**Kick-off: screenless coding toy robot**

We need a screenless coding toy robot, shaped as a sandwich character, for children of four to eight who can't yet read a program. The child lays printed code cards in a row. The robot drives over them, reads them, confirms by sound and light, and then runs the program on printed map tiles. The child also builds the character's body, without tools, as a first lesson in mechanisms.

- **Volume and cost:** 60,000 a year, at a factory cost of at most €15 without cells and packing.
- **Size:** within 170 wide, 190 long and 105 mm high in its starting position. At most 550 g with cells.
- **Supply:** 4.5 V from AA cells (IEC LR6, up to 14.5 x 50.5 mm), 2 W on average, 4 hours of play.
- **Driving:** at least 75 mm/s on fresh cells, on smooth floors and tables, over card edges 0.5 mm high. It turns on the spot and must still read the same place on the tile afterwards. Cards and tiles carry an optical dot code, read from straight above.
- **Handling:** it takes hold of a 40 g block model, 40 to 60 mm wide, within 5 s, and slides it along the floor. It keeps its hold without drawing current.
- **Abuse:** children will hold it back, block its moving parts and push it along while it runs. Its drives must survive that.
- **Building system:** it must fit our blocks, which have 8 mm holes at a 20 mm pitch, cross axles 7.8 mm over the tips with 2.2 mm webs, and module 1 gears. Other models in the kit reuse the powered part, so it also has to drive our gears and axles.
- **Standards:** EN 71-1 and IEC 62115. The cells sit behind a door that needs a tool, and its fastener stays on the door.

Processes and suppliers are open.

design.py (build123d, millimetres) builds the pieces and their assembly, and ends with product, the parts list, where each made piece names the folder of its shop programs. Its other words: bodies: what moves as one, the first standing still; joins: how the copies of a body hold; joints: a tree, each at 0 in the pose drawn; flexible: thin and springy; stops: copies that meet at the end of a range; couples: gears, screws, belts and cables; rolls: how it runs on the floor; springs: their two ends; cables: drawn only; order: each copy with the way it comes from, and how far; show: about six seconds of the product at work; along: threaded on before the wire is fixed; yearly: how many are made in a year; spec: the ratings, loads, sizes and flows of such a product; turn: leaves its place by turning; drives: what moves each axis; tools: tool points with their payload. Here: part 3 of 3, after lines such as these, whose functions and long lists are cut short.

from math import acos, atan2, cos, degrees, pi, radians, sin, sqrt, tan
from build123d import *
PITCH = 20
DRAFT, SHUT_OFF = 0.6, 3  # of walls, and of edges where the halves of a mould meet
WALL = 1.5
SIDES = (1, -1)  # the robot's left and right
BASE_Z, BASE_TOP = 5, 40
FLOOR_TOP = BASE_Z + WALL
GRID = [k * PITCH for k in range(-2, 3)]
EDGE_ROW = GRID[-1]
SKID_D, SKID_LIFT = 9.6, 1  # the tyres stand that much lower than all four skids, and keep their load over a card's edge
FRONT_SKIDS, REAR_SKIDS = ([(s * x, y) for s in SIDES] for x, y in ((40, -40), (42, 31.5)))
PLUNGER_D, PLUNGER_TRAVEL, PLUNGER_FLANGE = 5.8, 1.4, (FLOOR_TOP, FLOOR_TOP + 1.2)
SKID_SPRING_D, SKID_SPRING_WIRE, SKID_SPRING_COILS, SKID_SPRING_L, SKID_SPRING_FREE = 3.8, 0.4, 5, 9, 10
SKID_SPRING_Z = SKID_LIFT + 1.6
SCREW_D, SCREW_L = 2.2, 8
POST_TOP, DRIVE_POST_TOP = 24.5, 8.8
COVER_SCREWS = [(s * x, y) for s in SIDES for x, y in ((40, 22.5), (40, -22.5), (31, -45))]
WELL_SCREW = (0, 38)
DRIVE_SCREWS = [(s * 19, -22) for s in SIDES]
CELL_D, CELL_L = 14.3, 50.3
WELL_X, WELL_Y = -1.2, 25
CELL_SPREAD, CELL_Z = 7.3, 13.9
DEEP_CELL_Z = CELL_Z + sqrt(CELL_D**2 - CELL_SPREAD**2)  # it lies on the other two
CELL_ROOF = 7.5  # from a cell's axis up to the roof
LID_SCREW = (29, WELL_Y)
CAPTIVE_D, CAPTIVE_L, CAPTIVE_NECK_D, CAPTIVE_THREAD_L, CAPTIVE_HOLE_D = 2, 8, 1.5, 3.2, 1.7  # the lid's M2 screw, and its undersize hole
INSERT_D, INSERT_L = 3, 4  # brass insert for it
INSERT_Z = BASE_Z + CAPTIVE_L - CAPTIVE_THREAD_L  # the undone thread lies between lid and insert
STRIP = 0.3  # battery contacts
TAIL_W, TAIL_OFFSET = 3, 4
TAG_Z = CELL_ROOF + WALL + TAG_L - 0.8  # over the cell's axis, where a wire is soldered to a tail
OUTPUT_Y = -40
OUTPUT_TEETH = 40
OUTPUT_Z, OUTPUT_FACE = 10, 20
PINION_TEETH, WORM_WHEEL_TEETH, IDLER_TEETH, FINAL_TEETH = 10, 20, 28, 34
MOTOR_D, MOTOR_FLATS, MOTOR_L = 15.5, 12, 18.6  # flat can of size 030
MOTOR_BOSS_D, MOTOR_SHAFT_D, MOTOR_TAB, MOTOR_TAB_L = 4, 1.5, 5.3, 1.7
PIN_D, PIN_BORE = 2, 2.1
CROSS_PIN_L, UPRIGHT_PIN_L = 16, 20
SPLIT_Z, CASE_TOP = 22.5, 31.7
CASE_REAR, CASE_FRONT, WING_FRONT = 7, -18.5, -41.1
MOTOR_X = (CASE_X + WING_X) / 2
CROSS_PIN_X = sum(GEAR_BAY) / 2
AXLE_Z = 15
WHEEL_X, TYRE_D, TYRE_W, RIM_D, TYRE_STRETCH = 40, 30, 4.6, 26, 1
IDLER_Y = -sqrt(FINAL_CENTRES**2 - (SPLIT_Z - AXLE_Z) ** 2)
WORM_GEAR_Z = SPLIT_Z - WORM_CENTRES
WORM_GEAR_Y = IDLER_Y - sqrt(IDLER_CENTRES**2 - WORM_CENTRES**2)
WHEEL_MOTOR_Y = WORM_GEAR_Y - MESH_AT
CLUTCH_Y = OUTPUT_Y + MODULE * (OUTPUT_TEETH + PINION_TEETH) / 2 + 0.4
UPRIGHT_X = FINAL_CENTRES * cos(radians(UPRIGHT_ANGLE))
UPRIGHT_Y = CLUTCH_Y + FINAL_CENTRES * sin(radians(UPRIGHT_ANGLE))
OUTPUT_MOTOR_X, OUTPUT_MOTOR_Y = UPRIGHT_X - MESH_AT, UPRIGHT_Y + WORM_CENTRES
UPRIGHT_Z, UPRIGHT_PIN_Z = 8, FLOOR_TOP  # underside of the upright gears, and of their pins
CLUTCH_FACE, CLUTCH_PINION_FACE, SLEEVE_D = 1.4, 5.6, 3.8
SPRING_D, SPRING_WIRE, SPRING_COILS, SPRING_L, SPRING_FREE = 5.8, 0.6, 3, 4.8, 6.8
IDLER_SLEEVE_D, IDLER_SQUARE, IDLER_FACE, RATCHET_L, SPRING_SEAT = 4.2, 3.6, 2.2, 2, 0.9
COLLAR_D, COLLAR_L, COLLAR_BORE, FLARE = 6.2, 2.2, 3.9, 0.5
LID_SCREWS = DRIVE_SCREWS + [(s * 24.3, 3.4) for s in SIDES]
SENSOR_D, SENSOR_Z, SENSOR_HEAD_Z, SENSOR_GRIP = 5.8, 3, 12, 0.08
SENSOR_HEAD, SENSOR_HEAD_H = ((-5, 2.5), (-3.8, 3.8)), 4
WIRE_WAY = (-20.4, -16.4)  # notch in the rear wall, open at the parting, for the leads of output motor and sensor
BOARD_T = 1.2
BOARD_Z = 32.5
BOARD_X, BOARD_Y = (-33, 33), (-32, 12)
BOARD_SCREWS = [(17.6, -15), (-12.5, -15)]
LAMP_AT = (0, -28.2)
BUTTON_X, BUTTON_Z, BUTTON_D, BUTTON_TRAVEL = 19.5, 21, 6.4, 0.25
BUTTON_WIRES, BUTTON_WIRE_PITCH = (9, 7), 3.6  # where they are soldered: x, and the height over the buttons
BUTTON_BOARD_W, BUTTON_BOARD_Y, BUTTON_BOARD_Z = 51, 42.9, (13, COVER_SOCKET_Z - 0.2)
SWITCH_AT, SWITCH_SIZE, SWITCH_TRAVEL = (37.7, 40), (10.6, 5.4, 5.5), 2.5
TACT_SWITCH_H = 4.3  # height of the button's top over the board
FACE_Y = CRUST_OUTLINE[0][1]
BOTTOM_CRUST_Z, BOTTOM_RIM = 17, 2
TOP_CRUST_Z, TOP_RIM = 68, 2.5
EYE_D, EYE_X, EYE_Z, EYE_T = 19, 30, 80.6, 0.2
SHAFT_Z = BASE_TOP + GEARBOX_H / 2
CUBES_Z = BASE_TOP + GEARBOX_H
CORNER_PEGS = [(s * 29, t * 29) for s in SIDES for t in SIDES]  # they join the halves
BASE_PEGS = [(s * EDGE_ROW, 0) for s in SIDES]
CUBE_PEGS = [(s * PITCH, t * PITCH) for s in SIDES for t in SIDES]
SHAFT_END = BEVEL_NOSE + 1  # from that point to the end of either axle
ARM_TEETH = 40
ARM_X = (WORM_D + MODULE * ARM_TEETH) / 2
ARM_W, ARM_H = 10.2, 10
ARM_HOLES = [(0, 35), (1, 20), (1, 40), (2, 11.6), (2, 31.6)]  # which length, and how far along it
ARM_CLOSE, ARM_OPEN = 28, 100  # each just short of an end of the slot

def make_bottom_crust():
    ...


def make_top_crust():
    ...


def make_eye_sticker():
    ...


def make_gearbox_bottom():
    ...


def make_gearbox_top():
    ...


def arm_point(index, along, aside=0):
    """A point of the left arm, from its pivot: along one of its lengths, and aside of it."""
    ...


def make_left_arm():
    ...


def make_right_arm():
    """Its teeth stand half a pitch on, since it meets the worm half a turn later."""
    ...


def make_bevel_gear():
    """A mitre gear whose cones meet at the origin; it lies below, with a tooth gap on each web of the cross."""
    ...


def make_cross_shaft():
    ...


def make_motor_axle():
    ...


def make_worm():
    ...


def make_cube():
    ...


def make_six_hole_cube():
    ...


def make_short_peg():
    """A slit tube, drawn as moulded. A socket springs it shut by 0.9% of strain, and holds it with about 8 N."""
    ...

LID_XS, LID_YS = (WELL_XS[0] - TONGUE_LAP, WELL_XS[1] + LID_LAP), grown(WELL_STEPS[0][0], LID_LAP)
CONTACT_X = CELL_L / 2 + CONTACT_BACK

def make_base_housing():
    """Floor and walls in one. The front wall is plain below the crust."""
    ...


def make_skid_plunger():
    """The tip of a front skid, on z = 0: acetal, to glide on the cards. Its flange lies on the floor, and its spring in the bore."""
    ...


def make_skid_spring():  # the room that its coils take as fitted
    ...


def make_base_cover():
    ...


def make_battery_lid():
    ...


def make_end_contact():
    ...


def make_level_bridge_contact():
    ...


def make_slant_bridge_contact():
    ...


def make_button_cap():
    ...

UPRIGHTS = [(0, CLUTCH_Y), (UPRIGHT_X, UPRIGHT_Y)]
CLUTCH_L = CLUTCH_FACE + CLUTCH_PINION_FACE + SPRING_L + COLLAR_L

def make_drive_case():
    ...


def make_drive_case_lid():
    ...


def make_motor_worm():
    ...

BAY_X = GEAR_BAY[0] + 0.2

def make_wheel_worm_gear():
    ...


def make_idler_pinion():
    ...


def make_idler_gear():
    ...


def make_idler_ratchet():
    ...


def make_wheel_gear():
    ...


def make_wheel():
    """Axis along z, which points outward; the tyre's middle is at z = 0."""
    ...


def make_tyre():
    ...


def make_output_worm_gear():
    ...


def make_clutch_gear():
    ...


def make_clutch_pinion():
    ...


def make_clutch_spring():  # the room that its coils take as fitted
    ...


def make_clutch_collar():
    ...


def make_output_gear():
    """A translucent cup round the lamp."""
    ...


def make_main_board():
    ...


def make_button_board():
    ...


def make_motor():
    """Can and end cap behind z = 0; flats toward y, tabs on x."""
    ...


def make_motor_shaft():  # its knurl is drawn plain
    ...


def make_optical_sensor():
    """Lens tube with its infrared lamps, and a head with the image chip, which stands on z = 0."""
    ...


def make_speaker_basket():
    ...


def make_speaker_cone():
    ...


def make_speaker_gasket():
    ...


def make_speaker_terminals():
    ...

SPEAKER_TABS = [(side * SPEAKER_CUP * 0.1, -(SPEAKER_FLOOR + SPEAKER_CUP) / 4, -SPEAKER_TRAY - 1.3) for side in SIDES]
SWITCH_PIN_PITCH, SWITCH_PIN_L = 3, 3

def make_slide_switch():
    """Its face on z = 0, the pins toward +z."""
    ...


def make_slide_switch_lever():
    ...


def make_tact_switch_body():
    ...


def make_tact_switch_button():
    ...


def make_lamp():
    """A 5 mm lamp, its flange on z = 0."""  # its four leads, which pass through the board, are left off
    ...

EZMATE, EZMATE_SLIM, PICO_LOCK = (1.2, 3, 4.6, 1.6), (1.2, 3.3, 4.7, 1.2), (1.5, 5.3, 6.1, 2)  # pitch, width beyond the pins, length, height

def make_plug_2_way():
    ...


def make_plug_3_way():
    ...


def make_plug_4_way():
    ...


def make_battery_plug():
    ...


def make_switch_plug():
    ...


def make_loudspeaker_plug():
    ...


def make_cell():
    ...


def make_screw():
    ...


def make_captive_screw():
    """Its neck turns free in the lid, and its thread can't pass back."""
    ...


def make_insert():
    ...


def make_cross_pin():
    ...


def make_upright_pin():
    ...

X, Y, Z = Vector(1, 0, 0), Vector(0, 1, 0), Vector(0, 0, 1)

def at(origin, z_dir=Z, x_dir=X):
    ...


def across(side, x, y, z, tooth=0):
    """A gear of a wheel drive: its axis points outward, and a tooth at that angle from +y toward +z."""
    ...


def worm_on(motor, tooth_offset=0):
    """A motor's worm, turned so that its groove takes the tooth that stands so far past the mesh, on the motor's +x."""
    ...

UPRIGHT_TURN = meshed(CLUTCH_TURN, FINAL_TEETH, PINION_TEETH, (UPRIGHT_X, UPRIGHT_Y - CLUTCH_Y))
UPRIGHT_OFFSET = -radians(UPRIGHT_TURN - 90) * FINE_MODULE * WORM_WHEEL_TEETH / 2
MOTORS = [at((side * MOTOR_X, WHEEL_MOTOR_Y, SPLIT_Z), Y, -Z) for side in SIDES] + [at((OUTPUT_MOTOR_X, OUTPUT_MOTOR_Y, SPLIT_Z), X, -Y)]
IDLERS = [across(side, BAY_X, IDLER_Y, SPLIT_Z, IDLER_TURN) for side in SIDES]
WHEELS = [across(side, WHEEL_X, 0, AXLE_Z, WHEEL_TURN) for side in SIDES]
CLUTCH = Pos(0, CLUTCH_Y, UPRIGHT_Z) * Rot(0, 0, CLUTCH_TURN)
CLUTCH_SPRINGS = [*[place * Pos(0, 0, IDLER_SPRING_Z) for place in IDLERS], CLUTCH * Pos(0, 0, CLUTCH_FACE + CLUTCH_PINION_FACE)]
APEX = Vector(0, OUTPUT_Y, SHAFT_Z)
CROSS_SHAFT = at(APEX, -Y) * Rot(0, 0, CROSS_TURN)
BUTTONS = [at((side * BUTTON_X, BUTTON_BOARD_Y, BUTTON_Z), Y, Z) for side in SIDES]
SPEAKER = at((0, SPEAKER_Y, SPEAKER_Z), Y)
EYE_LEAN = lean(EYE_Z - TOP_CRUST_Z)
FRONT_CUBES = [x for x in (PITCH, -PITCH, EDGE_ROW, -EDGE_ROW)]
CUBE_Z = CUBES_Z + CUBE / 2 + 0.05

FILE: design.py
PLUGS = {  # ways, series, place on the main board, and turn; only the motors' plugs, whose pins are alike, fit each other's sockets
    "cells": (2, PICO_LOCK, (-27.2, 7.3), 0),
    "switch": (3, PICO_LOCK, (26, 7.3), 0),
    "left motor": (2, EZMATE, (MOTOR_X - 0.8, -25), 180),
    "right motor": (2, EZMATE, (0.8 - MOTOR_X, -25), 180),
    "output motor": (2, EZMATE, (-9, OUTPUT_MOTOR_Y), 90),
    "loudspeaker": (2, EZMATE_SLIM, (-9.2, 7.5), 0),
    "buttons": (3, EZMATE, (9, 7.5), 0),
    "sensor": (4, EZMATE, (-27, OUTPUT_MOTOR_Y), -90),
}
PLUG_PLACES = {name: Pos(*place, BOARD_Z + BOARD_T) * Rot(0, 0, turn) for name, (*_, place, turn) in PLUGS.items()}
PLUG_PITCH, *_, PLUG_H = EZMATE


def well_end(side, y, z):
    return at((WELL_X + side * CONTACT_X, y, z), X * -side, Y * -side)


def cell_at(minus_side, y, z):
    return at((WELL_X + minus_side * CELL_L / 2, y, z), X * -minus_side, Y)


if __name__ == "__main__":
    cell, screw, peg, one_cube, bevel_gear = make_cell(), make_screw(), make_short_peg(), make_cube(), make_bevel_gear()
    skid_plunger, skid_spring = make_skid_plunger(), make_skid_spring()
    motor, motor_shaft, motor_worm = make_motor(), make_motor_shaft(), make_motor_worm()
    cross_pin, upright_pin, worm_gear, idler_gear = make_cross_pin(), make_upright_pin(), make_wheel_worm_gear(), make_idler_gear()
    pinion_with_sleeve, idler_ratchet, clutch_spring = make_idler_pinion(), make_idler_ratchet(), make_clutch_spring()
    wheel, tyre, wheel_gear, end_contact, plug_2_way = make_wheel(), make_tyre(), make_wheel_gear(), make_end_contact(), make_plug_2_way()

    tactile_switch, plunger, button_cap, eye = make_tact_switch_body(), make_tact_switch_button(), make_button_cap(), make_eye_sticker()
    assembly = Compound(children=[
        Pos() * make_base_housing(),  # Base housing-1
        *[Pos(x, y, SKID_LIFT) * skid_plunger for x, y in FRONT_SKIDS],  # Skid plunger
        *[Pos(x, y, SKID_SPRING_Z) * skid_spring for x, y in FRONT_SKIDS],  # Skid spring
        Pos() * make_base_cover(),  # Base cover-1
        Pos() * make_battery_lid(),  # Battery lid-1
        well_end(1, WELL_Y, DEEP_CELL_Z) * end_contact,  # End contact-1
        well_end(-1, WELL_Y + CELL_SPREAD, CELL_Z) * end_contact,  # End contact-2
        well_end(1, WELL_Y, CELL_Z) * make_level_bridge_contact(),  # Level bridge contact-1
        well_end(-1, WELL_Y, DEEP_CELL_Z) * make_slant_bridge_contact(),  # Slant bridge contact-1
        cell_at(1, WELL_Y + CELL_SPREAD, CELL_Z) * cell,  # Cell-1
        cell_at(-1, WELL_Y - CELL_SPREAD, CELL_Z) * cell,  # Cell-2
        cell_at(1, WELL_Y, DEEP_CELL_Z) * cell,  # Cell-3
        Pos() * make_drive_case(),  # Drive case-1
        Pos() * make_drive_case_lid(),  # Drive case lid-1
        *[place * motor for place in MOTORS],  # Motor
        *[place * motor_shaft for place in MOTORS],  # Motor shaft
        *[worm_on(place, offset) * motor_worm for place, offset in zip(MOTORS, (0, 0, UPRIGHT_OFFSET))],  # Motor worm
        *[across(side, CROSS_PIN_X - CROSS_PIN_L / 2, y, z) * cross_pin for y, z in ((WORM_GEAR_Y, WORM_GEAR_Z), (IDLER_Y, SPLIT_Z)) for side in SIDES],  # Cross pin
        *[across(side, BAY_X, WORM_GEAR_Y, WORM_GEAR_Z, 90) * worm_gear for side in SIDES],  # Wheel worm gear
        *[place * pinion_with_sleeve for place in IDLERS],  # Idler pinion
        *[place * Pos(0, 0, RATCHET_L) * idler_gear for place in IDLERS],  # Idler gear
        *[place * idler_ratchet for place in IDLERS],  # Idler ratchet
        *[place * wheel_gear for place in WHEELS],  # Wheel gear
        *[place * wheel for place in WHEELS],  # Wheel
        *[place * tyre for place in WHEELS],  # Tyre
        *[Pos(x, y, UPRIGHT_PIN_Z) * upright_pin for x, y in UPRIGHTS],  # Upright pin
        Pos(UPRIGHT_X, UPRIGHT_Y, UPRIGHT_Z) * Rot(0, 0, UPRIGHT_TURN) * make_output_worm_gear(),  # Output worm gear-1
        CLUTCH * make_clutch_gear(),  # Clutch gear-1
        CLUTCH * Pos(0, 0, CLUTCH_FACE) * make_clutch_pinion(),  # Clutch pinion-1
        *[place * clutch_spring for place in CLUTCH_SPRINGS],  # Clutch spring
        CLUTCH * Pos(0, 0, CLUTCH_L - COLLAR_L) * make_clutch_collar(),  # Clutch collar-1
        Pos(0, OUTPUT_Y, OUTPUT_Z) * make_output_gear(),  # Output gear-1
        Pos(0, 0, SENSOR_HEAD_Z) * make_optical_sensor(),  # Optical sensor-1
        Pos(0, 0, BOARD_Z) * make_main_board(),  # Main board-1
        at((*LAMP_AT, BOARD_Z), -Z) * make_lamp(),  # Lamp-1
        PLUG_PLACES["cells"] * make_battery_plug(),  # Battery plug-1
        PLUG_PLACES["switch"] * make_switch_plug(),  # Switch plug-1
        PLUG_PLACES["loudspeaker"] * make_loudspeaker_plug(),  # Loudspeaker plug-1
        *[PLUG_PLACES[f"{name} motor"] * plug_2_way for name in ("left", "right", "output")],  # Plug 2 way
        PLUG_PLACES["buttons"] * make_plug_3_way(),  # Plug 3 way-1
        PLUG_PLACES["sensor"] * make_plug_4_way(),  # Plug 4 way-1
        at((0, BUTTON_BOARD_Y - BOARD_T, BUTTON_Z), Y, -X) * make_button_board(),  # Button board-1
        *[place * tactile_switch for place in BUTTONS],  # Tactile switch
        *[place * plunger for place in BUTTONS],  # Tactile switch plunger
        *[place * Pos(0, 0, TACT_SWITCH_H) * button_cap for place in BUTTONS],  # Button cap
        SPEAKER * make_speaker_basket(),  # Loudspeaker basket-1
        SPEAKER * make_speaker_cone(),  # Loudspeaker cone-1
        SPEAKER * make_speaker_gasket(),  # Loudspeaker gasket-1
        SPEAKER * make_speaker_terminals(),  # Loudspeaker terminals-1
        Pos(*SWITCH_AT, FLOOR_TOP) * make_slide_switch(),  # Slide switch-1
        Pos(*SWITCH_AT, FLOOR_TOP) * Pos(-SWITCH_TRAVEL / 2, 0) * make_slide_switch_lever(),  # Slide switch lever-1
        *[Pos(x, y, SPLIT_Z + WALL) * screw for x, y in LID_SCREWS],  # Screw
        *[at((x, y, DRIVE_POST_TOP - WALL), -Z) * screw for x, y in DRIVE_SCREWS],  # Screw
        *[Pos(x, y, BOARD_Z + BOARD_T) * screw for x, y in BOARD_SCREWS],  # Screw
        *[at((x, y, POST_TOP - WALL), -Z) * screw for x, y in COVER_SCREWS + [WELL_SCREW]],  # Screw
        at((*LID_SCREW, INSERT_Z), -Z) * make_insert(),  # Insert-1
        at((*LID_SCREW, BASE_Z), -Z) * make_captive_screw(),  # Captive screw-1
        Pos(0, 0, BOTTOM_CRUST_Z) * make_bottom_crust(),  # Bottom crust-1
        Pos(APEX - Z * SHAFT_END) * make_motor_axle(),  # Motor axle-1
        Pos(APEX) * bevel_gear,  # Bevel gear-1
        CROSS_SHAFT * bevel_gear,  # Bevel gear-2
        CROSS_SHAFT * Pos(0, 0, -SHAFT_END) * make_cross_shaft(),  # Cross shaft-1
        at((0, 0, SHAFT_Z), Y) * make_worm(),  # Worm-1
        Pos(0, 0, SHAFT_Z) * make_gearbox_bottom(),  # Gearbox bottom-1
        Pos(0, 0, SHAFT_Z) * make_gearbox_top(),  # Gearbox top-1
        Pos(ARM_X, 0, SHAFT_Z - ARM_H / 2) * make_left_arm(),  # Left arm-1
        Pos(-ARM_X, 0, SHAFT_Z - ARM_H / 2) * make_right_arm(),  # Right arm-1
        *[Pos(x, y, BASE_TOP) * peg for x, y in BASE_PEGS],  # Short peg
        *[Pos(x, y, SHAFT_Z) * peg for x, y in CORNER_PEGS],  # Short peg
        *[Pos(x, y, CUBES_Z) * peg for x, y in CUBE_PEGS],  # Short peg
        Pos(0, -EDGE_ROW, CUBE_Z) * make_six_hole_cube(),  # Six hole cube-1
        *[Pos(x, -EDGE_ROW, CUBE_Z) * Rot(0, 0, 90 if x < 0 else -90) * one_cube for x in FRONT_CUBES],  # Cube
        *[Pos(x, y, CUBE_Z) * one_cube for y in GRID[1:] for x in GRID],  # Cube
        Pos(0, 0, TOP_CRUST_Z) * make_top_crust(),  # Top crust-1
        *[Pos(side * EYE_X, FACE_Y + EYE_LEAN, EYE_Z) * Rot(90 - DRAFT, 0, 0) * eye for side in SIDES],  # Eye sticker
    ])


def made(name, material, finish, **more):
    return {name: {"folder": name.lower().replace(" ", "_"), "material": material, "finish": finish, **more}}


def hinge(name, place, axis, **more):
    return {"name": name, "type": "hinge", "on": "base", "moves": name, "at": list(place), "axis": list(axis), **more}


def couple(follows, drive, ratio, *between):
    return {"follows": follows, "drive": drive, "ratio": ratio, "between": list(between)}


def put(*copies, way=Z, travel=30):
    return {"put": list(copies), "from": list(way), "travel": travel}


def group(name, *steps):
    return {"group": name, "steps": list(steps)}


def screws(first, last, way=Z):
    return put(*[f"Screw-{k}" for k in range(first, last + 1)], way=way)


def cube_at(x, y):
    if y > -EDGE_ROW:
        return f"Cube-{len(FRONT_CUBES) + len(GRID) * (GRID.index(y) - 1) + GRID.index(x) + 1}"
    return f"Cube-{FRONT_CUBES.index(x) + 1}" if x else "Six hole cube-1"


def lead(colour, plug_name, pole, *through, d=0.8):
    """A wire from its terminal through points (place, direction) to that pole of its plug."""
    place, (pitch, _, length, height) = PLUG_PLACES[plug_name], PLUGS[plug_name][1]
    mouth = (place * Pos(pole * pitch / 2, length / 2, height / 2)).position
    return {"d": d, "finish": f"{colour} plastic", "through": [["base", list(p), list(way)] for p, way in (*through, (mouth, -Plane(place).y_dir))]}


def over_board(x):
    """From the notch in the drive's rear wall round the main board's edge."""
    rear = BOARD_Y[1]
    return ((x, CASE_REAR - 0.6, SPLIT_Z + 0.9), (0, 1, 0.2)), ((x, rear + 1.8, SPLIT_Z + 6), Z), ((x, rear + 2, BOARD_Z + 0.5), Z), ((x, rear - 1.5, WIRE_Z + 2), -Y)


ABS, POM, NYLON, STRIP_STEEL = "ABS", "acetal (POM)", "PA6", "stainless spring steel 301"
TAN, WHITE, PURPLE, MAGENTA, BLACK = "#d89a3c plastic", "#f1eedc plastic", "#6f2a91 plastic", "#b5166f plastic", "black plastic"
MOTOR_NAME = "small brushed DC motor FF-030, 4.5 V, 13500 rpm, with knurled shaft and 100 nF suppression capacitor"
SWITCH_NAME = "slide switch SPDT, 10.6 x 5.4, 2.5 mm travel, 2 A 6 V"
SPEAKER_NAME = "small loudspeaker 28 x 5, 8 ohm, 0.5 W"
TACT_NAME = "tactile switch 6 x 6 x 4.3, surface mount, 1.6 N"
WHEEL_SIDES = list(enumerate(zip(("left", "right"), SIDES), 1))
BUTTON_NAMES = list(enumerate(("record button", "erase button"), 1))
CUBE_CHAIN = [((x, -EDGE_ROW), (x - PITCH * x // abs(x), -EDGE_ROW)) for x in FRONT_CUBES] + [((x, y), (x, y - PITCH)) for y in GRID[1:] for x in GRID]
IDLER_PIECES = ["Idler pinion", "Clutch spring", "Idler gear", "Idler ratchet"]
SKID_NAMES = list(enumerate(zip(("left skid", "right skid"), FRONT_SKIDS), 1))
CONTACTS = ["End contact-1", "End contact-2", "Level bridge contact-1", "Slant bridge contact-1"]
PLUG_COPIES = [f"Plug 2 way-{k}" for k in (1, 2, 3)] + ["Plug 3 way-1", "Plug 4 way-1", "Battery plug-1", "Switch plug-1", "Loudspeaker plug-1"]
ARM_TIP = arm_point(*ARM_HOLES[-1])
MOTOR_TAB_Y = WHEEL_MOTOR_Y - MOTOR_L - MOTOR_TAB_L
WIRE_X = sum(WIRE_WAY) / 2
WIRE_Z = BOARD_Z + BOARD_T + PLUG_H / 2
TAG_X = CONTACT_X - STRIP
OUTPUT_TAB_X = OUTPUT_MOTOR_X - MOTOR_L - MOTOR_TAB_L
ROOF_Z = DEEP_CELL_Z + CELL_ROOF + WALL

product = {
    "name": "Sammy, screenless coding toy robot",
    "yearly": 60000,
    "pieces": {
        **made("Base housing", ABS, WHITE),
        **made("Skid plunger", POM, WHITE),
        **made("Skid spring", "stainless steel 304", "stainless steel"),
        **made("Base cover", ABS, WHITE),
        **made("Battery lid", ABS, WHITE),
        **made("End contact", STRIP_STEEL, "nickel", flexible=True),
        **made("Level bridge contact", STRIP_STEEL, "nickel", flexible=True),
        **made("Slant bridge contact", STRIP_STEEL, "nickel", flexible=True),
        **made("Drive case", ABS, BLACK),
        **made("Drive case lid", ABS, BLACK),
        **made("Motor worm", NYLON, "#e8e0c0 plastic"),
        **made("Wheel worm gear", POM, "white plastic"),
        **made("Idler gear", NYLON, "#e8e0c0 plastic"),
        **made("Idler pinion", NYLON, "#e8e0c0 plastic", set=True),
        **made("Idler ratchet", POM, "white plastic"),
        **made("Wheel gear", POM, "white plastic"),
        **made("Wheel", POM, BLACK),
        **made("Tyre", "TPE", "black rubber"),
        **made("Output worm gear", POM, "white plastic"),
        **made("Clutch gear", NYLON, "#e8e0c0 plastic", set=True),
        **made("Clutch pinion", POM, "white plastic"),
        **made("Clutch spring", "stainless steel 304", "stainless steel"),
        **made("Clutch collar", POM, "white plastic"),
        **made("Output gear", "PC", "#5e2a8a plastic"),  # translucent
        **made("Main board", "FR4", "green"),
        **made("Button board", "FR4", "green"),
        **made("Button cap", ABS, "grey plastic"),
        **made("Bottom crust", ABS, TAN),
        **made("Top crust", ABS, TAN),
        **made("Eye sticker", "PET", "#4a2e22 plastic"),
        **made("Gearbox bottom", ABS, TAN),
        **made("Gearbox top", ABS, TAN),
        **made("Left arm", ABS, PURPLE),
        **made("Right arm", ABS, PURPLE),
        **made("Bevel gear", POM, MAGENTA),
        **made("Motor axle", POM, "grey plastic"),
        **made("Cross shaft", POM, "#333333 plastic"),
        **made("Worm", POM, "white plastic"),
        **made("Cube", ABS, WHITE),
        **made("Six hole cube", ABS, WHITE),
        **made("Short peg", POM, "#2a62b8 plastic", flexible=True),
        "Motor": {"bought": MOTOR_NAME, "material": "steel", "finish": "zinc steel", "grams": 10.6},
        "Motor shaft": {"bought": MOTOR_NAME, "material": "steel", "finish": "steel", "grams": 0.4},
        "Optical sensor": {"bought": "optical identification (OID) sensor module with infrared lamps and decoder, 3.3 V 10 mA", "material": "ABS", "finish": BLACK, "grams": 1.5},
        "Loudspeaker basket": {"bought": SPEAKER_NAME, "material": "zinc steel", "finish": "zinc steel", "grams": 5.2},
        "Loudspeaker cone": {"bought": SPEAKER_NAME, "material": "paper or polyester film", "finish": "black", "grams": 0.16, "flexible": True},
        "Loudspeaker gasket": {"bought": SPEAKER_NAME, "material": "grey board", "finish": "grey", "grams": 0.08},
        "Loudspeaker terminals": {"bought": SPEAKER_NAME, "material": "epoxy board with solder pads", "finish": "green", "grams": 0.03},
        "Slide switch": {"bought": SWITCH_NAME, "material": "zinc steel", "finish": "zinc steel", "grams": 0.8},
        "Slide switch lever": {"bought": SWITCH_NAME, "material": "pom", "finish": BLACK, "grams": 0.05},
        "Tactile switch": {"bought": TACT_NAME, "material": "pa6", "finish": BLACK, "grams": 0.25},
        "Tactile switch plunger": {"bought": TACT_NAME, "material": "pom", "finish": "grey plastic", "grams": 0.025},
        "Lamp": {"bought": "RGB LED 5 mm, common cathode, 3 x 10 mA", "material": "epoxy", "finish": "clear", "grams": 0.3},
        **{f"Plug {ways} way": {"bought": f"Molex Pico-EZmate {ways}-way socket and keyed plug, 2.5 A", "material": "pa6", "finish": "white plastic", "grams": 0.06} for ways in (2, 3, 4)},
        "Battery plug": {"bought": "Molex Pico-Lock 1.5 mm 2-way socket and keyed plug, 3.5 A", "material": "pa6", "finish": BLACK, "grams": 0.15},
        "Switch plug": {"bought": "Molex Pico-Lock 1.5 mm 3-way socket and keyed plug, 3 A", "material": "pa6", "finish": BLACK, "grams": 0.18},
        "Loudspeaker plug": {"bought": "Molex Pico-EZmate Slim 2-way socket and keyed plug, 2.5 A", "material": "pa6", "finish": BLACK, "grams": 0.05},
        "Cell": {"bought": "CELL AA", "grams": 23},
        "Cross pin": {"bought": f"ISO2338 {PIN_D}x{CROSS_PIN_L}"},
        "Upright pin": {"bought": f"ISO2338 {PIN_D}x{UPRIGHT_PIN_L}"},
        "Screw": {"bought": f"TAPPING {SCREW_D}x{SCREW_L}"},
        "Captive screw": {
            "bought": f"captive pan head screw M{CAPTIVE_D}x{CAPTIVE_L} with cross recess, necked to {CAPTIVE_NECK_D}", "material": "steel", "finish": "zinc steel", "grams": 0.25,
            "threads": [{"male": True, "d": CAPTIVE_D, "pitch": 0.4, "from": [0, 0, CAPTIVE_THREAD_L - CAPTIVE_L], "to": [0, 0, -CAPTIVE_L]}],
        },
        "Insert": {"bought": f"INSERT M{CAPTIVE_D}x{INSERT_L}"},
    },
    "bodies": {
        "base": ["Base housing-1"],
        **{f"{name} wheel": [f"Wheel-{k}", f"Tyre-{k}", f"Wheel gear-{k}"] for k, (name, _) in WHEEL_SIDES},
        **{f"{name} idler": [f"{piece}-{k}" for piece in IDLER_PIECES] for k, (name, _) in WHEEL_SIDES},  # over 0.1 N m at the wheel the gear lifts and slips
        **{f"{name} worm gear": [f"Wheel worm gear-{k}"] for k, (name, _) in WHEEL_SIDES},
        **{f"{name} rotor": [f"Motor shaft-{k}", f"Motor worm-{k}"] for k, name in enumerate(("left", "right", "output"), 1)},
        "output worm gear": ["Output worm gear-1"],
        "clutch": ["Clutch gear-1", "Clutch pinion-1", "Clutch spring-3", "Clutch collar-1"],  # over 0.087 N m at the output the pinion lifts and slips
        "output gear": ["Output gear-1", "Motor axle-1", "Bevel gear-1"],  # the axle slides into the splines, and the upper bevel gear keeps it there
        "cross shaft": ["Cross shaft-1", "Bevel gear-2", "Worm-1"],  # the worm slides on the cross, between its saddles
        "left arm": ["Left arm-1"],
        "right arm": ["Right arm-1"],
        **{name: [f"Button cap-{k}", f"Tactile switch plunger-{k}"] for k, name in BUTTON_NAMES},
        "power switch": ["Slide switch lever-1"],
        **{name: [f"Skid plunger-{k}"] for k, (name, _) in SKID_NAMES},
    },
    "joins": [
        *[[name, "Base housing-1", "press"] for name in CONTACTS],  # their barbs bite in the slits
        ["Insert-1", "Base housing-1", "press"],  # set in hot
        ["Optical sensor-1", "Drive case-1", "press"],
        ["Battery lid-1", "Base housing-1", "snap"],
        *[["Cell-3", f"Cell-{k}", "rests"] for k in (1, 2)],
        *[[f"Motor worm-{k}", f"Motor shaft-{k}", "press"] for k in (1, 2, 3)],
        *[[f"{name}-{k}", f"Wheel-{k}", "press"] for name in ("Tyre", "Wheel gear") for k in (1, 2)],
        *[[f"Upright pin-{k}", "Drive case-1", "press"] for k in (1, 2)],
        ["Clutch gear-1", "Clutch collar-1", "stake"],
        *[[f"Idler pinion-{k}", f"Idler ratchet-{k}", "stake"] for k in (1, 2)],
        *[[name, "Main board-1", "solder"] for name in ["Lamp-1", *PLUG_COPIES]],
        *[[f"Tactile switch-{k}", "Button board-1", "solder"] for k in (1, 2)],
        ["Bottom crust-1", "Base housing-1", "rests"],  # it slips over the base, and the gearbox's cheeks keep it there
        ["Bevel gear-1", "Motor axle-1", "press"],
        ["Bevel gear-2", "Cross shaft-1", "press"],
        *[[f"Short peg-{k}", name, "press"] for k in (1, 2) for name in ("Base cover-1", "Gearbox bottom-1")],
        *[[f"Short peg-{k}", name, "press"] for k in range(3, 7) for name in ("Gearbox bottom-1", "Gearbox top-1")],
        *[[f"Short peg-{k}", name, "press"] for k, place in enumerate(CUBE_PEGS, 7) for name in ("Gearbox top-1", cube_at(*place))],
        *[[cube_at(*peg_of), cube_at(*socket_of), "press"] for peg_of, socket_of in CUBE_CHAIN],  # the top crust also shuts them in
        *[["Top crust-1", cube_at(side * EDGE_ROW, -PITCH), "snap"] for side in SIDES],
        *[["Top crust-1", cube_at(0, side * EDGE_ROW), "snap"] for side in SIDES],
        *[[f"Eye sticker-{k}", "Top crust-1", "glue"] for k in (1, 2)],
    ],
    "joints": [
        *[hinge(f"{name} wheel", (side * WHEEL_X, 0, AXLE_Z), X) for _, (name, side) in WHEEL_SIDES],
        hinge("output gear", (0, OUTPUT_Y, OUTPUT_Z), Z, range=[-ARM_CLOSE * ARM_TEETH, ARM_OPEN * ARM_TEETH]),  # it is endless; this is what the arms take of it
        hinge("cross shaft", (0, 0, SHAFT_Z), Y),
        # The controller times the arms. Driven on, they meet the ends of their slots, and the clutch slips.
        hinge("left arm", (ARM_X, 0, SHAFT_Z), Z, range=[-ARM_CLOSE, ARM_OPEN]),
        hinge("right arm", (-ARM_X, 0, SHAFT_Z), -Z, range=[-ARM_CLOSE, ARM_OPEN]),
        *[hinge(f"{name} idler", (side * CROSS_PIN_X, IDLER_Y, SPLIT_Z), X) for _, (name, side) in WHEEL_SIDES],
        *[hinge(f"{name} worm gear", (side * CROSS_PIN_X, WORM_GEAR_Y, WORM_GEAR_Z), X) for _, (name, side) in WHEEL_SIDES],
        *[hinge(f"{name} rotor", place.position, Plane(place).z_dir) for name, place in zip(("left", "right", "output"), MOTORS)],
        hinge("clutch", (0, CLUTCH_Y, UPRIGHT_Z), Z),
        hinge("output worm gear", (UPRIGHT_X, UPRIGHT_Y, UPRIGHT_Z), Z),
        *[{"name": name, "type": "slide", "on": "base", "moves": name, "at": list(BUTTONS[k - 1].position), "axis": [0, -1, 0], "range": [0, BUTTON_TRAVEL]} for k, name in BUTTON_NAMES],
        {"name": "power switch", "type": "slide", "on": "base", "moves": "power switch", "at": [*SWITCH_AT, FLOOR_TOP], "axis": [1, 0, 0], "range": [0, SWITCH_TRAVEL]},
        *[{"name": name, "type": "slide", "on": "base", "moves": name, "at": [*place, BASE_Z], "axis": [0, 0, 1], "range": [0, PLUNGER_TRAVEL]} for _, (name, place) in SKID_NAMES],
    ],
    "stops": [{"joint": name, "at": end, "between": [f"Skid plunger-{k}", stop]} for k, (name, _) in SKID_NAMES for end, stop in ((0, "Base housing-1"), (PLUNGER_TRAVEL, "Drive case-1"))],
    "couples": [
        *[couple(f"{name} idler", f"{name} wheel", -FINAL_TEETH / PINION_TEETH, f"Idler pinion-{k}", f"Wheel gear-{k}") for k, (name, _) in WHEEL_SIDES],
        *[couple(f"{name} worm gear", f"{name} idler", -IDLER_TEETH / PINION_TEETH, f"Wheel worm gear-{k}", f"Idler gear-{k}") for k, (name, _) in WHEEL_SIDES],
        *[couple(f"{name} rotor", f"{name} worm gear", WORM_WHEEL_TEETH, f"Motor worm-{k}", f"Wheel worm gear-{k}") for k, (name, _) in WHEEL_SIDES],
        couple("clutch", "output gear", -OUTPUT_TEETH / PINION_TEETH, "Clutch pinion-1", "Output gear-1"),
        couple("output worm gear", "clutch", -FINAL_TEETH / PINION_TEETH, "Output worm gear-1", "Clutch gear-1"),
        couple("output rotor", "output worm gear", WORM_WHEEL_TEETH, "Motor worm-3", "Output worm gear-1"),
        couple("cross shaft", "output gear", 1, "Bevel gear-2", "Bevel gear-1"),
        couple("left arm", "cross shaft", 1 / ARM_TEETH, "Left arm-1", "Worm-1"),
        couple("right arm", "cross shaft", 1 / ARM_TEETH, "Right arm-1", "Worm-1"),
    ],
    # Each motor gives 0.45 mN m at 11000 rpm and stalls at 2.3 mN m; a worm passes 45% of it, a spur stage 90%.
    # The gears in the drive case run in a silicone grease, which spares ABS and PC.
    "drives": [
        *[{"joint": f"{name} wheel", "by": [f"Motor-{k}", f"Motor shaft-{k}"], "rated": 0.03, "peak": 0.1, "speed": 345} for k, (name, _) in WHEEL_SIDES],  # 190:1; the clutch slips at the peak, short of the motor's stall at 0.16
        {"joint": "output gear", "by": ["Motor-3", "Motor shaft-3"], "rated": 0.044, "peak": 0.085, "speed": 240},  # 272:1; the clutch slips at the peak
    ],
    "tools": [{"on": f"{name.title()} arm-1", "at": [side * (ARM_X + ARM_TIP.X - ARM_W / 2 + 0.3), ARM_TIP.Y, SHAFT_Z], "payload_kg": 0.04} for _, (name, side) in WHEEL_SIDES],  # one block model, pinched with 1.4 N at the motor's rated torque, 2.7 N at the clutch's limit, and slid along the floor
    "rolls": {"along": [0, -1, 0], "wheels": [[f"{name} wheel", f"Tyre-{k}"] for k, (name, _) in WHEEL_SIDES]},
    "springs": [
        {"copy": f"Clutch spring-{k}", "from": [body, list(place.position)], "to": [body, list((place * Pos(0, 0, SPRING_L)).position)]}
        for k, (body, place) in enumerate(zip(("left idler", "right idler", "clutch"), CLUTCH_SPRINGS), 1)
    ] + [
        {"copy": f"Skid spring-{k}", "from": [name, [*place, SKID_SPRING_Z]], "to": ["base", [*place, SKID_SPRING_Z + SKID_SPRING_L]]}
        for k, (name, place) in SKID_NAMES
    ],
    # Rails. VM: 4.5 V from three AA cells, 0.7 A running and 1.5 A as the wheels start, through plug "cells", a reverse-polarity transistor,
    #   a resettable fuse and the slide switch (plug "switch"; it cuts the drives and all else).
    #   3V3: from the regulator on VM, 50 mA, for the controller, the sound memory, the lamp and the sensor.
    # Each motor (0.2 A, 0.7 A stalled) has its own 1.8 A H-bridge on VM, behind a resettable fuse that holds 0.25 A and trips at 0.5 A,
    #   with 47 uF of its own, and a pair of wires to the plug of its name.
    # The loudspeaker hangs on the amplifier (plug "loudspeaker"), the two buttons on the controller's inputs (three wires, plug "buttons"),
    #   and the optical sensor on its two-wire port (four cores, plug "sensor"). There are no brakes, encoders or fans.
    "cables": [
        lead("red", "cells", -1, ((WELL_X - TAG_X, WELL_Y + CELL_SPREAD + TAIL_OFFSET, CELL_Z + TAG_Z), Z), ((-30, 35.6, 28.8), (-0.6, -0.5, 0.5)), ((-32.3, 30, 30), -Y), ((-32, 17, 32), (0.3, -1, 0.3))),
        lead("black", "cells", 1, ((WELL_X + TAG_X, WELL_Y - TAIL_OFFSET, DEEP_CELL_Z + TAG_Z), -X), ((10, 20, ROOF_Z + 0.6), -X), ((-19, 20, ROOF_Z + 0.6), -X), ((-25.4, 14.5, ROOF_Z + 0.2), (0, -1, -0.2))),
        *[lead("red", "switch", 2 * pole, ((SWITCH_AT[0] + (pole - 1) * SWITCH_PIN_PITCH / 2, SWITCH_AT[1], FLOOR_TOP + SWITCH_SIZE[2] + SWITCH_PIN_L), Z), ((32 + pole, 30, 28), -Y), ((31 + pole, 17, 31.5), (-0.4, -1, 0.4))) for pole in SIDES],
        *[lead("red", f"{name} motor", -side, ((side * MOTOR_X, MOTOR_TAB_Y, SPLIT_Z + MOTOR_TAB), (0, -0.5, 1)), ((side * (MOTOR_X - 0.4), -42.1, 31), Z), ((side * (MOTOR_X - 0.2), -38.5, WIRE_Z), Y)) for _, (name, side) in WHEEL_SIDES],
        *[lead("black", f"{name} motor", side, ((side * MOTOR_X, MOTOR_TAB_Y, SPLIT_Z - MOTOR_TAB), (-side * 0.6, -0.5, 0.6)), ((side * 26, -42.2, 23), Z), ((side * 26.4, -42.2, 31), Z), ((side * 27, -38.5, WIRE_Z), Y)) for _, (name, side) in WHEEL_SIDES],
        lead("red", "output motor", 1, ((OUTPUT_TAB_X, OUTPUT_MOTOR_Y + MOTOR_TAB, SPLIT_Z), (-0.1, 1, 0.2)), *over_board(WIRE_X + 1.1), ((WIRE_X + 1.1, OUTPUT_MOTOR_Y + 5.5, WIRE_Z + 1), -Y)),
        lead("black", "output motor", -1, ((OUTPUT_TAB_X + 0.3, OUTPUT_MOTOR_Y - MOTOR_TAB + 0.2, SPLIT_Z), Y), ((OUTPUT_TAB_X + 0.2, -5, SPLIT_Z), (-0.1, 1, 0)), ((WIRE_X, 1, SPLIT_Z), Y), *over_board(WIRE_X), ((WIRE_X, OUTPUT_MOTOR_Y + 5, WIRE_Z + 1), -Y)),
        lead("grey", "sensor", 0, ((SENSOR_HEAD[0][0], OUTPUT_MOTOR_Y, 14), -X), ((WIRE_X + 3.2, OUTPUT_MOTOR_Y, 14), -X), ((WIRE_X - 1.1, -1, 18), (0, 0.4, 1)), *over_board(WIRE_X - 1.1), ((WIRE_X - 1.1, OUTPUT_MOTOR_Y + 4.5, WIRE_Z + 1), -Y)),
        *[lead("white", "loudspeaker", pole, (((SPEAKER * Pos(tab)).position), (-1, -0.3, 0.2 * pole + 0.2)), ((-9 + pole * 0.6, 43, 35.5 + pole), (-0.2, -1, 0.3)), ((-9 + pole * 0.6, 34, ROOF_Z + 2), -Y), ((-9 + pole * 0.6, 18, ROOF_Z + 2), -Y)) for pole, tab in zip(SIDES, SPEAKER_TABS)],
        *[lead(colour, "buttons", 2 * k, ((BUTTON_WIRES[0] + k * BUTTON_WIRE_PITCH, BUTTON_BOARD_Y - BOARD_T, BUTTON_Z + BUTTON_WIRES[1]), -Y), ((BUTTON_WIRES[0] + k * 3, 38, 31.7), Z), ((BUTTON_WIRES[0] + k * 2.8, 38, 33.3), Z), *[((BUTTON_WIRES[0] + k * PLUG_PITCH, y, ROOF_Z + 2), -Y) for y in (34, 18)]) for k, colour in ((-1, "yellow"), (0, "black"), (1, "blue"))],
    ],
    "order": [
        put("Base housing-1"),
        put("Insert-1", way=-Z),
        *[put(name, way=-Z) for name in ("End contact-1", "Slant bridge contact-1", "End contact-2", "Level bridge contact-1")],
        put("Slide switch-1", "Slide switch lever-1", travel=40),
        put(*[f"Loudspeaker {name}-1" for name in ("basket", "cone", "gasket", "terminals")], travel=35),
        {"put": ["Button cap-1", "Button cap-2"], "path": [[0, -5.4, 0], [0, 0, 25]]},
        group("buttons", put("Button board-1"), *[put(f"Tactile switch-{k}", f"Tactile switch plunger-{k}", way=Y) for k in (1, 2)]),
        put("@buttons"),
        *[group(f"motor {k}", put(f"Motor-{k}", f"Motor shaft-{k}"), put(f"Motor worm-{k}", way=Plane(place).z_dir)) for k, place in enumerate(MOTORS, 1)],
        *[group(f"{name} wheel", put(f"Wheel-{k}"), put(f"Tyre-{k}", way=X * side), put(f"Wheel gear-{k}", way=X * -side)) for k, (name, side) in WHEEL_SIDES],
        *[group(f"{name} worm gear", put(f"Cross pin-{k}"), put(f"Wheel worm gear-{k}", way=X)) for k, (name, _) in WHEEL_SIDES],
        *[group(f"{name} idler", *[put(f"{piece}-{k}", way=X * -side) for piece in IDLER_PIECES], put(f"Cross pin-{k + 2}", way=X * side)) for k, (name, side) in WHEEL_SIDES],
        group("clutch", put("Clutch gear-1"), put("Clutch pinion-1"), put("Clutch spring-3"), put("Clutch collar-1")),
        group(
            "drive",
            put("Drive case-1"),
            put("Optical sensor-1"),
            put("Upright pin-1", "Upright pin-2"),
            put("@clutch"),
            put("Output worm gear-1"),
            *[put(f"@{name} {what}") for what in ("wheel", "worm gear", "idler") for _, (name, _) in WHEEL_SIDES],
            *[put(f"@motor {k}") for k in (1, 2, 3)],
            put("Drive case lid-1"),  # the leads lie in the notches of the parting
            screws(1, 4),
        ),
        put("Skid plunger-1", "Skid plunger-2", travel=40),
        put("Skid spring-1", "Skid spring-2", travel=40),
        put("@drive", travel=45),
        screws(5, 6, -Z),
        put("Output gear-1", travel=40),
        group("main board", put("Main board-1"), put(*PLUG_COPIES), put("Lamp-1", way=-Z)),
        put("@main board"),
        screws(7, 8),
        put("Base cover-1"),  # after the leads are plugged in
        screws(9, 15, -Z),
        *[put(f"Cell-{k}", way=-Z, travel=35) for k in (3, 1, 2)],
        {"put": ["Battery lid-1"], "turn": {"at": [LID_XS[0], WELL_Y, BASE_Z], "axis": [0, 1, 0], "angle": 12}, "path": [[2, 0, -0.4], [0, 0, -20]]},
        put("Captive screw-1", way=-Z),
        put("Bottom crust-1"),
        put("Short peg-1", "Short peg-2"),
        put("Motor axle-1"),
        put("Bevel gear-1"),
        put("Gearbox bottom-1"),
        group("cross shaft", put("Cross shaft-1"), put("Worm-1", way=Y, travel=45), put("Bevel gear-2", way=-Y)),
        put("@cross shaft"),
        put("Left arm-1", "Right arm-1"),
        put(*[f"Short peg-{k}" for k in range(3, 7)]),
        put("Gearbox top-1"),
        put(*[f"Short peg-{k}" for k in range(7, 11)]),
        group("cubes", put("Six hole cube-1"), *[put(cube_at(*peg_of), way=(Vector(peg_of) - Vector(socket_of)).normalized(), travel=10) for peg_of, socket_of in CUBE_CHAIN]),
        put("@cubes"),
        put("Top crust-1"),
        put("Eye sticker-1", "Eye sticker-2", way=-Y),
    ],
    "show": [
        {"move": {"record button": BUTTON_TRAVEL}, "seconds": 0.2},
        {"move": {"record button": 0}, "light": True, "seconds": 0.2},
        {"move": {"roll": 100}, "seconds": 1.5},  # the arms stay in their starting position, from which they grip in time
        {"move": {"output gear": -ARM_CLOSE * ARM_TEETH}, "seconds": 2, "steady": True},
        {"move": {"roll": 0}, "seconds": 1.3},
        {"move": {"output gear": 0}, "seconds": 1.3, "steady": True},
    ],
    "spec": {"size": [150, 169, 92.5], "grams": 480, "volts": 4.5, "watts": 2, "run_hours": 4, "use": "toy"},  # the mass is an estimate; 4 h is what the brief asks, and the cells last about 3 h
}
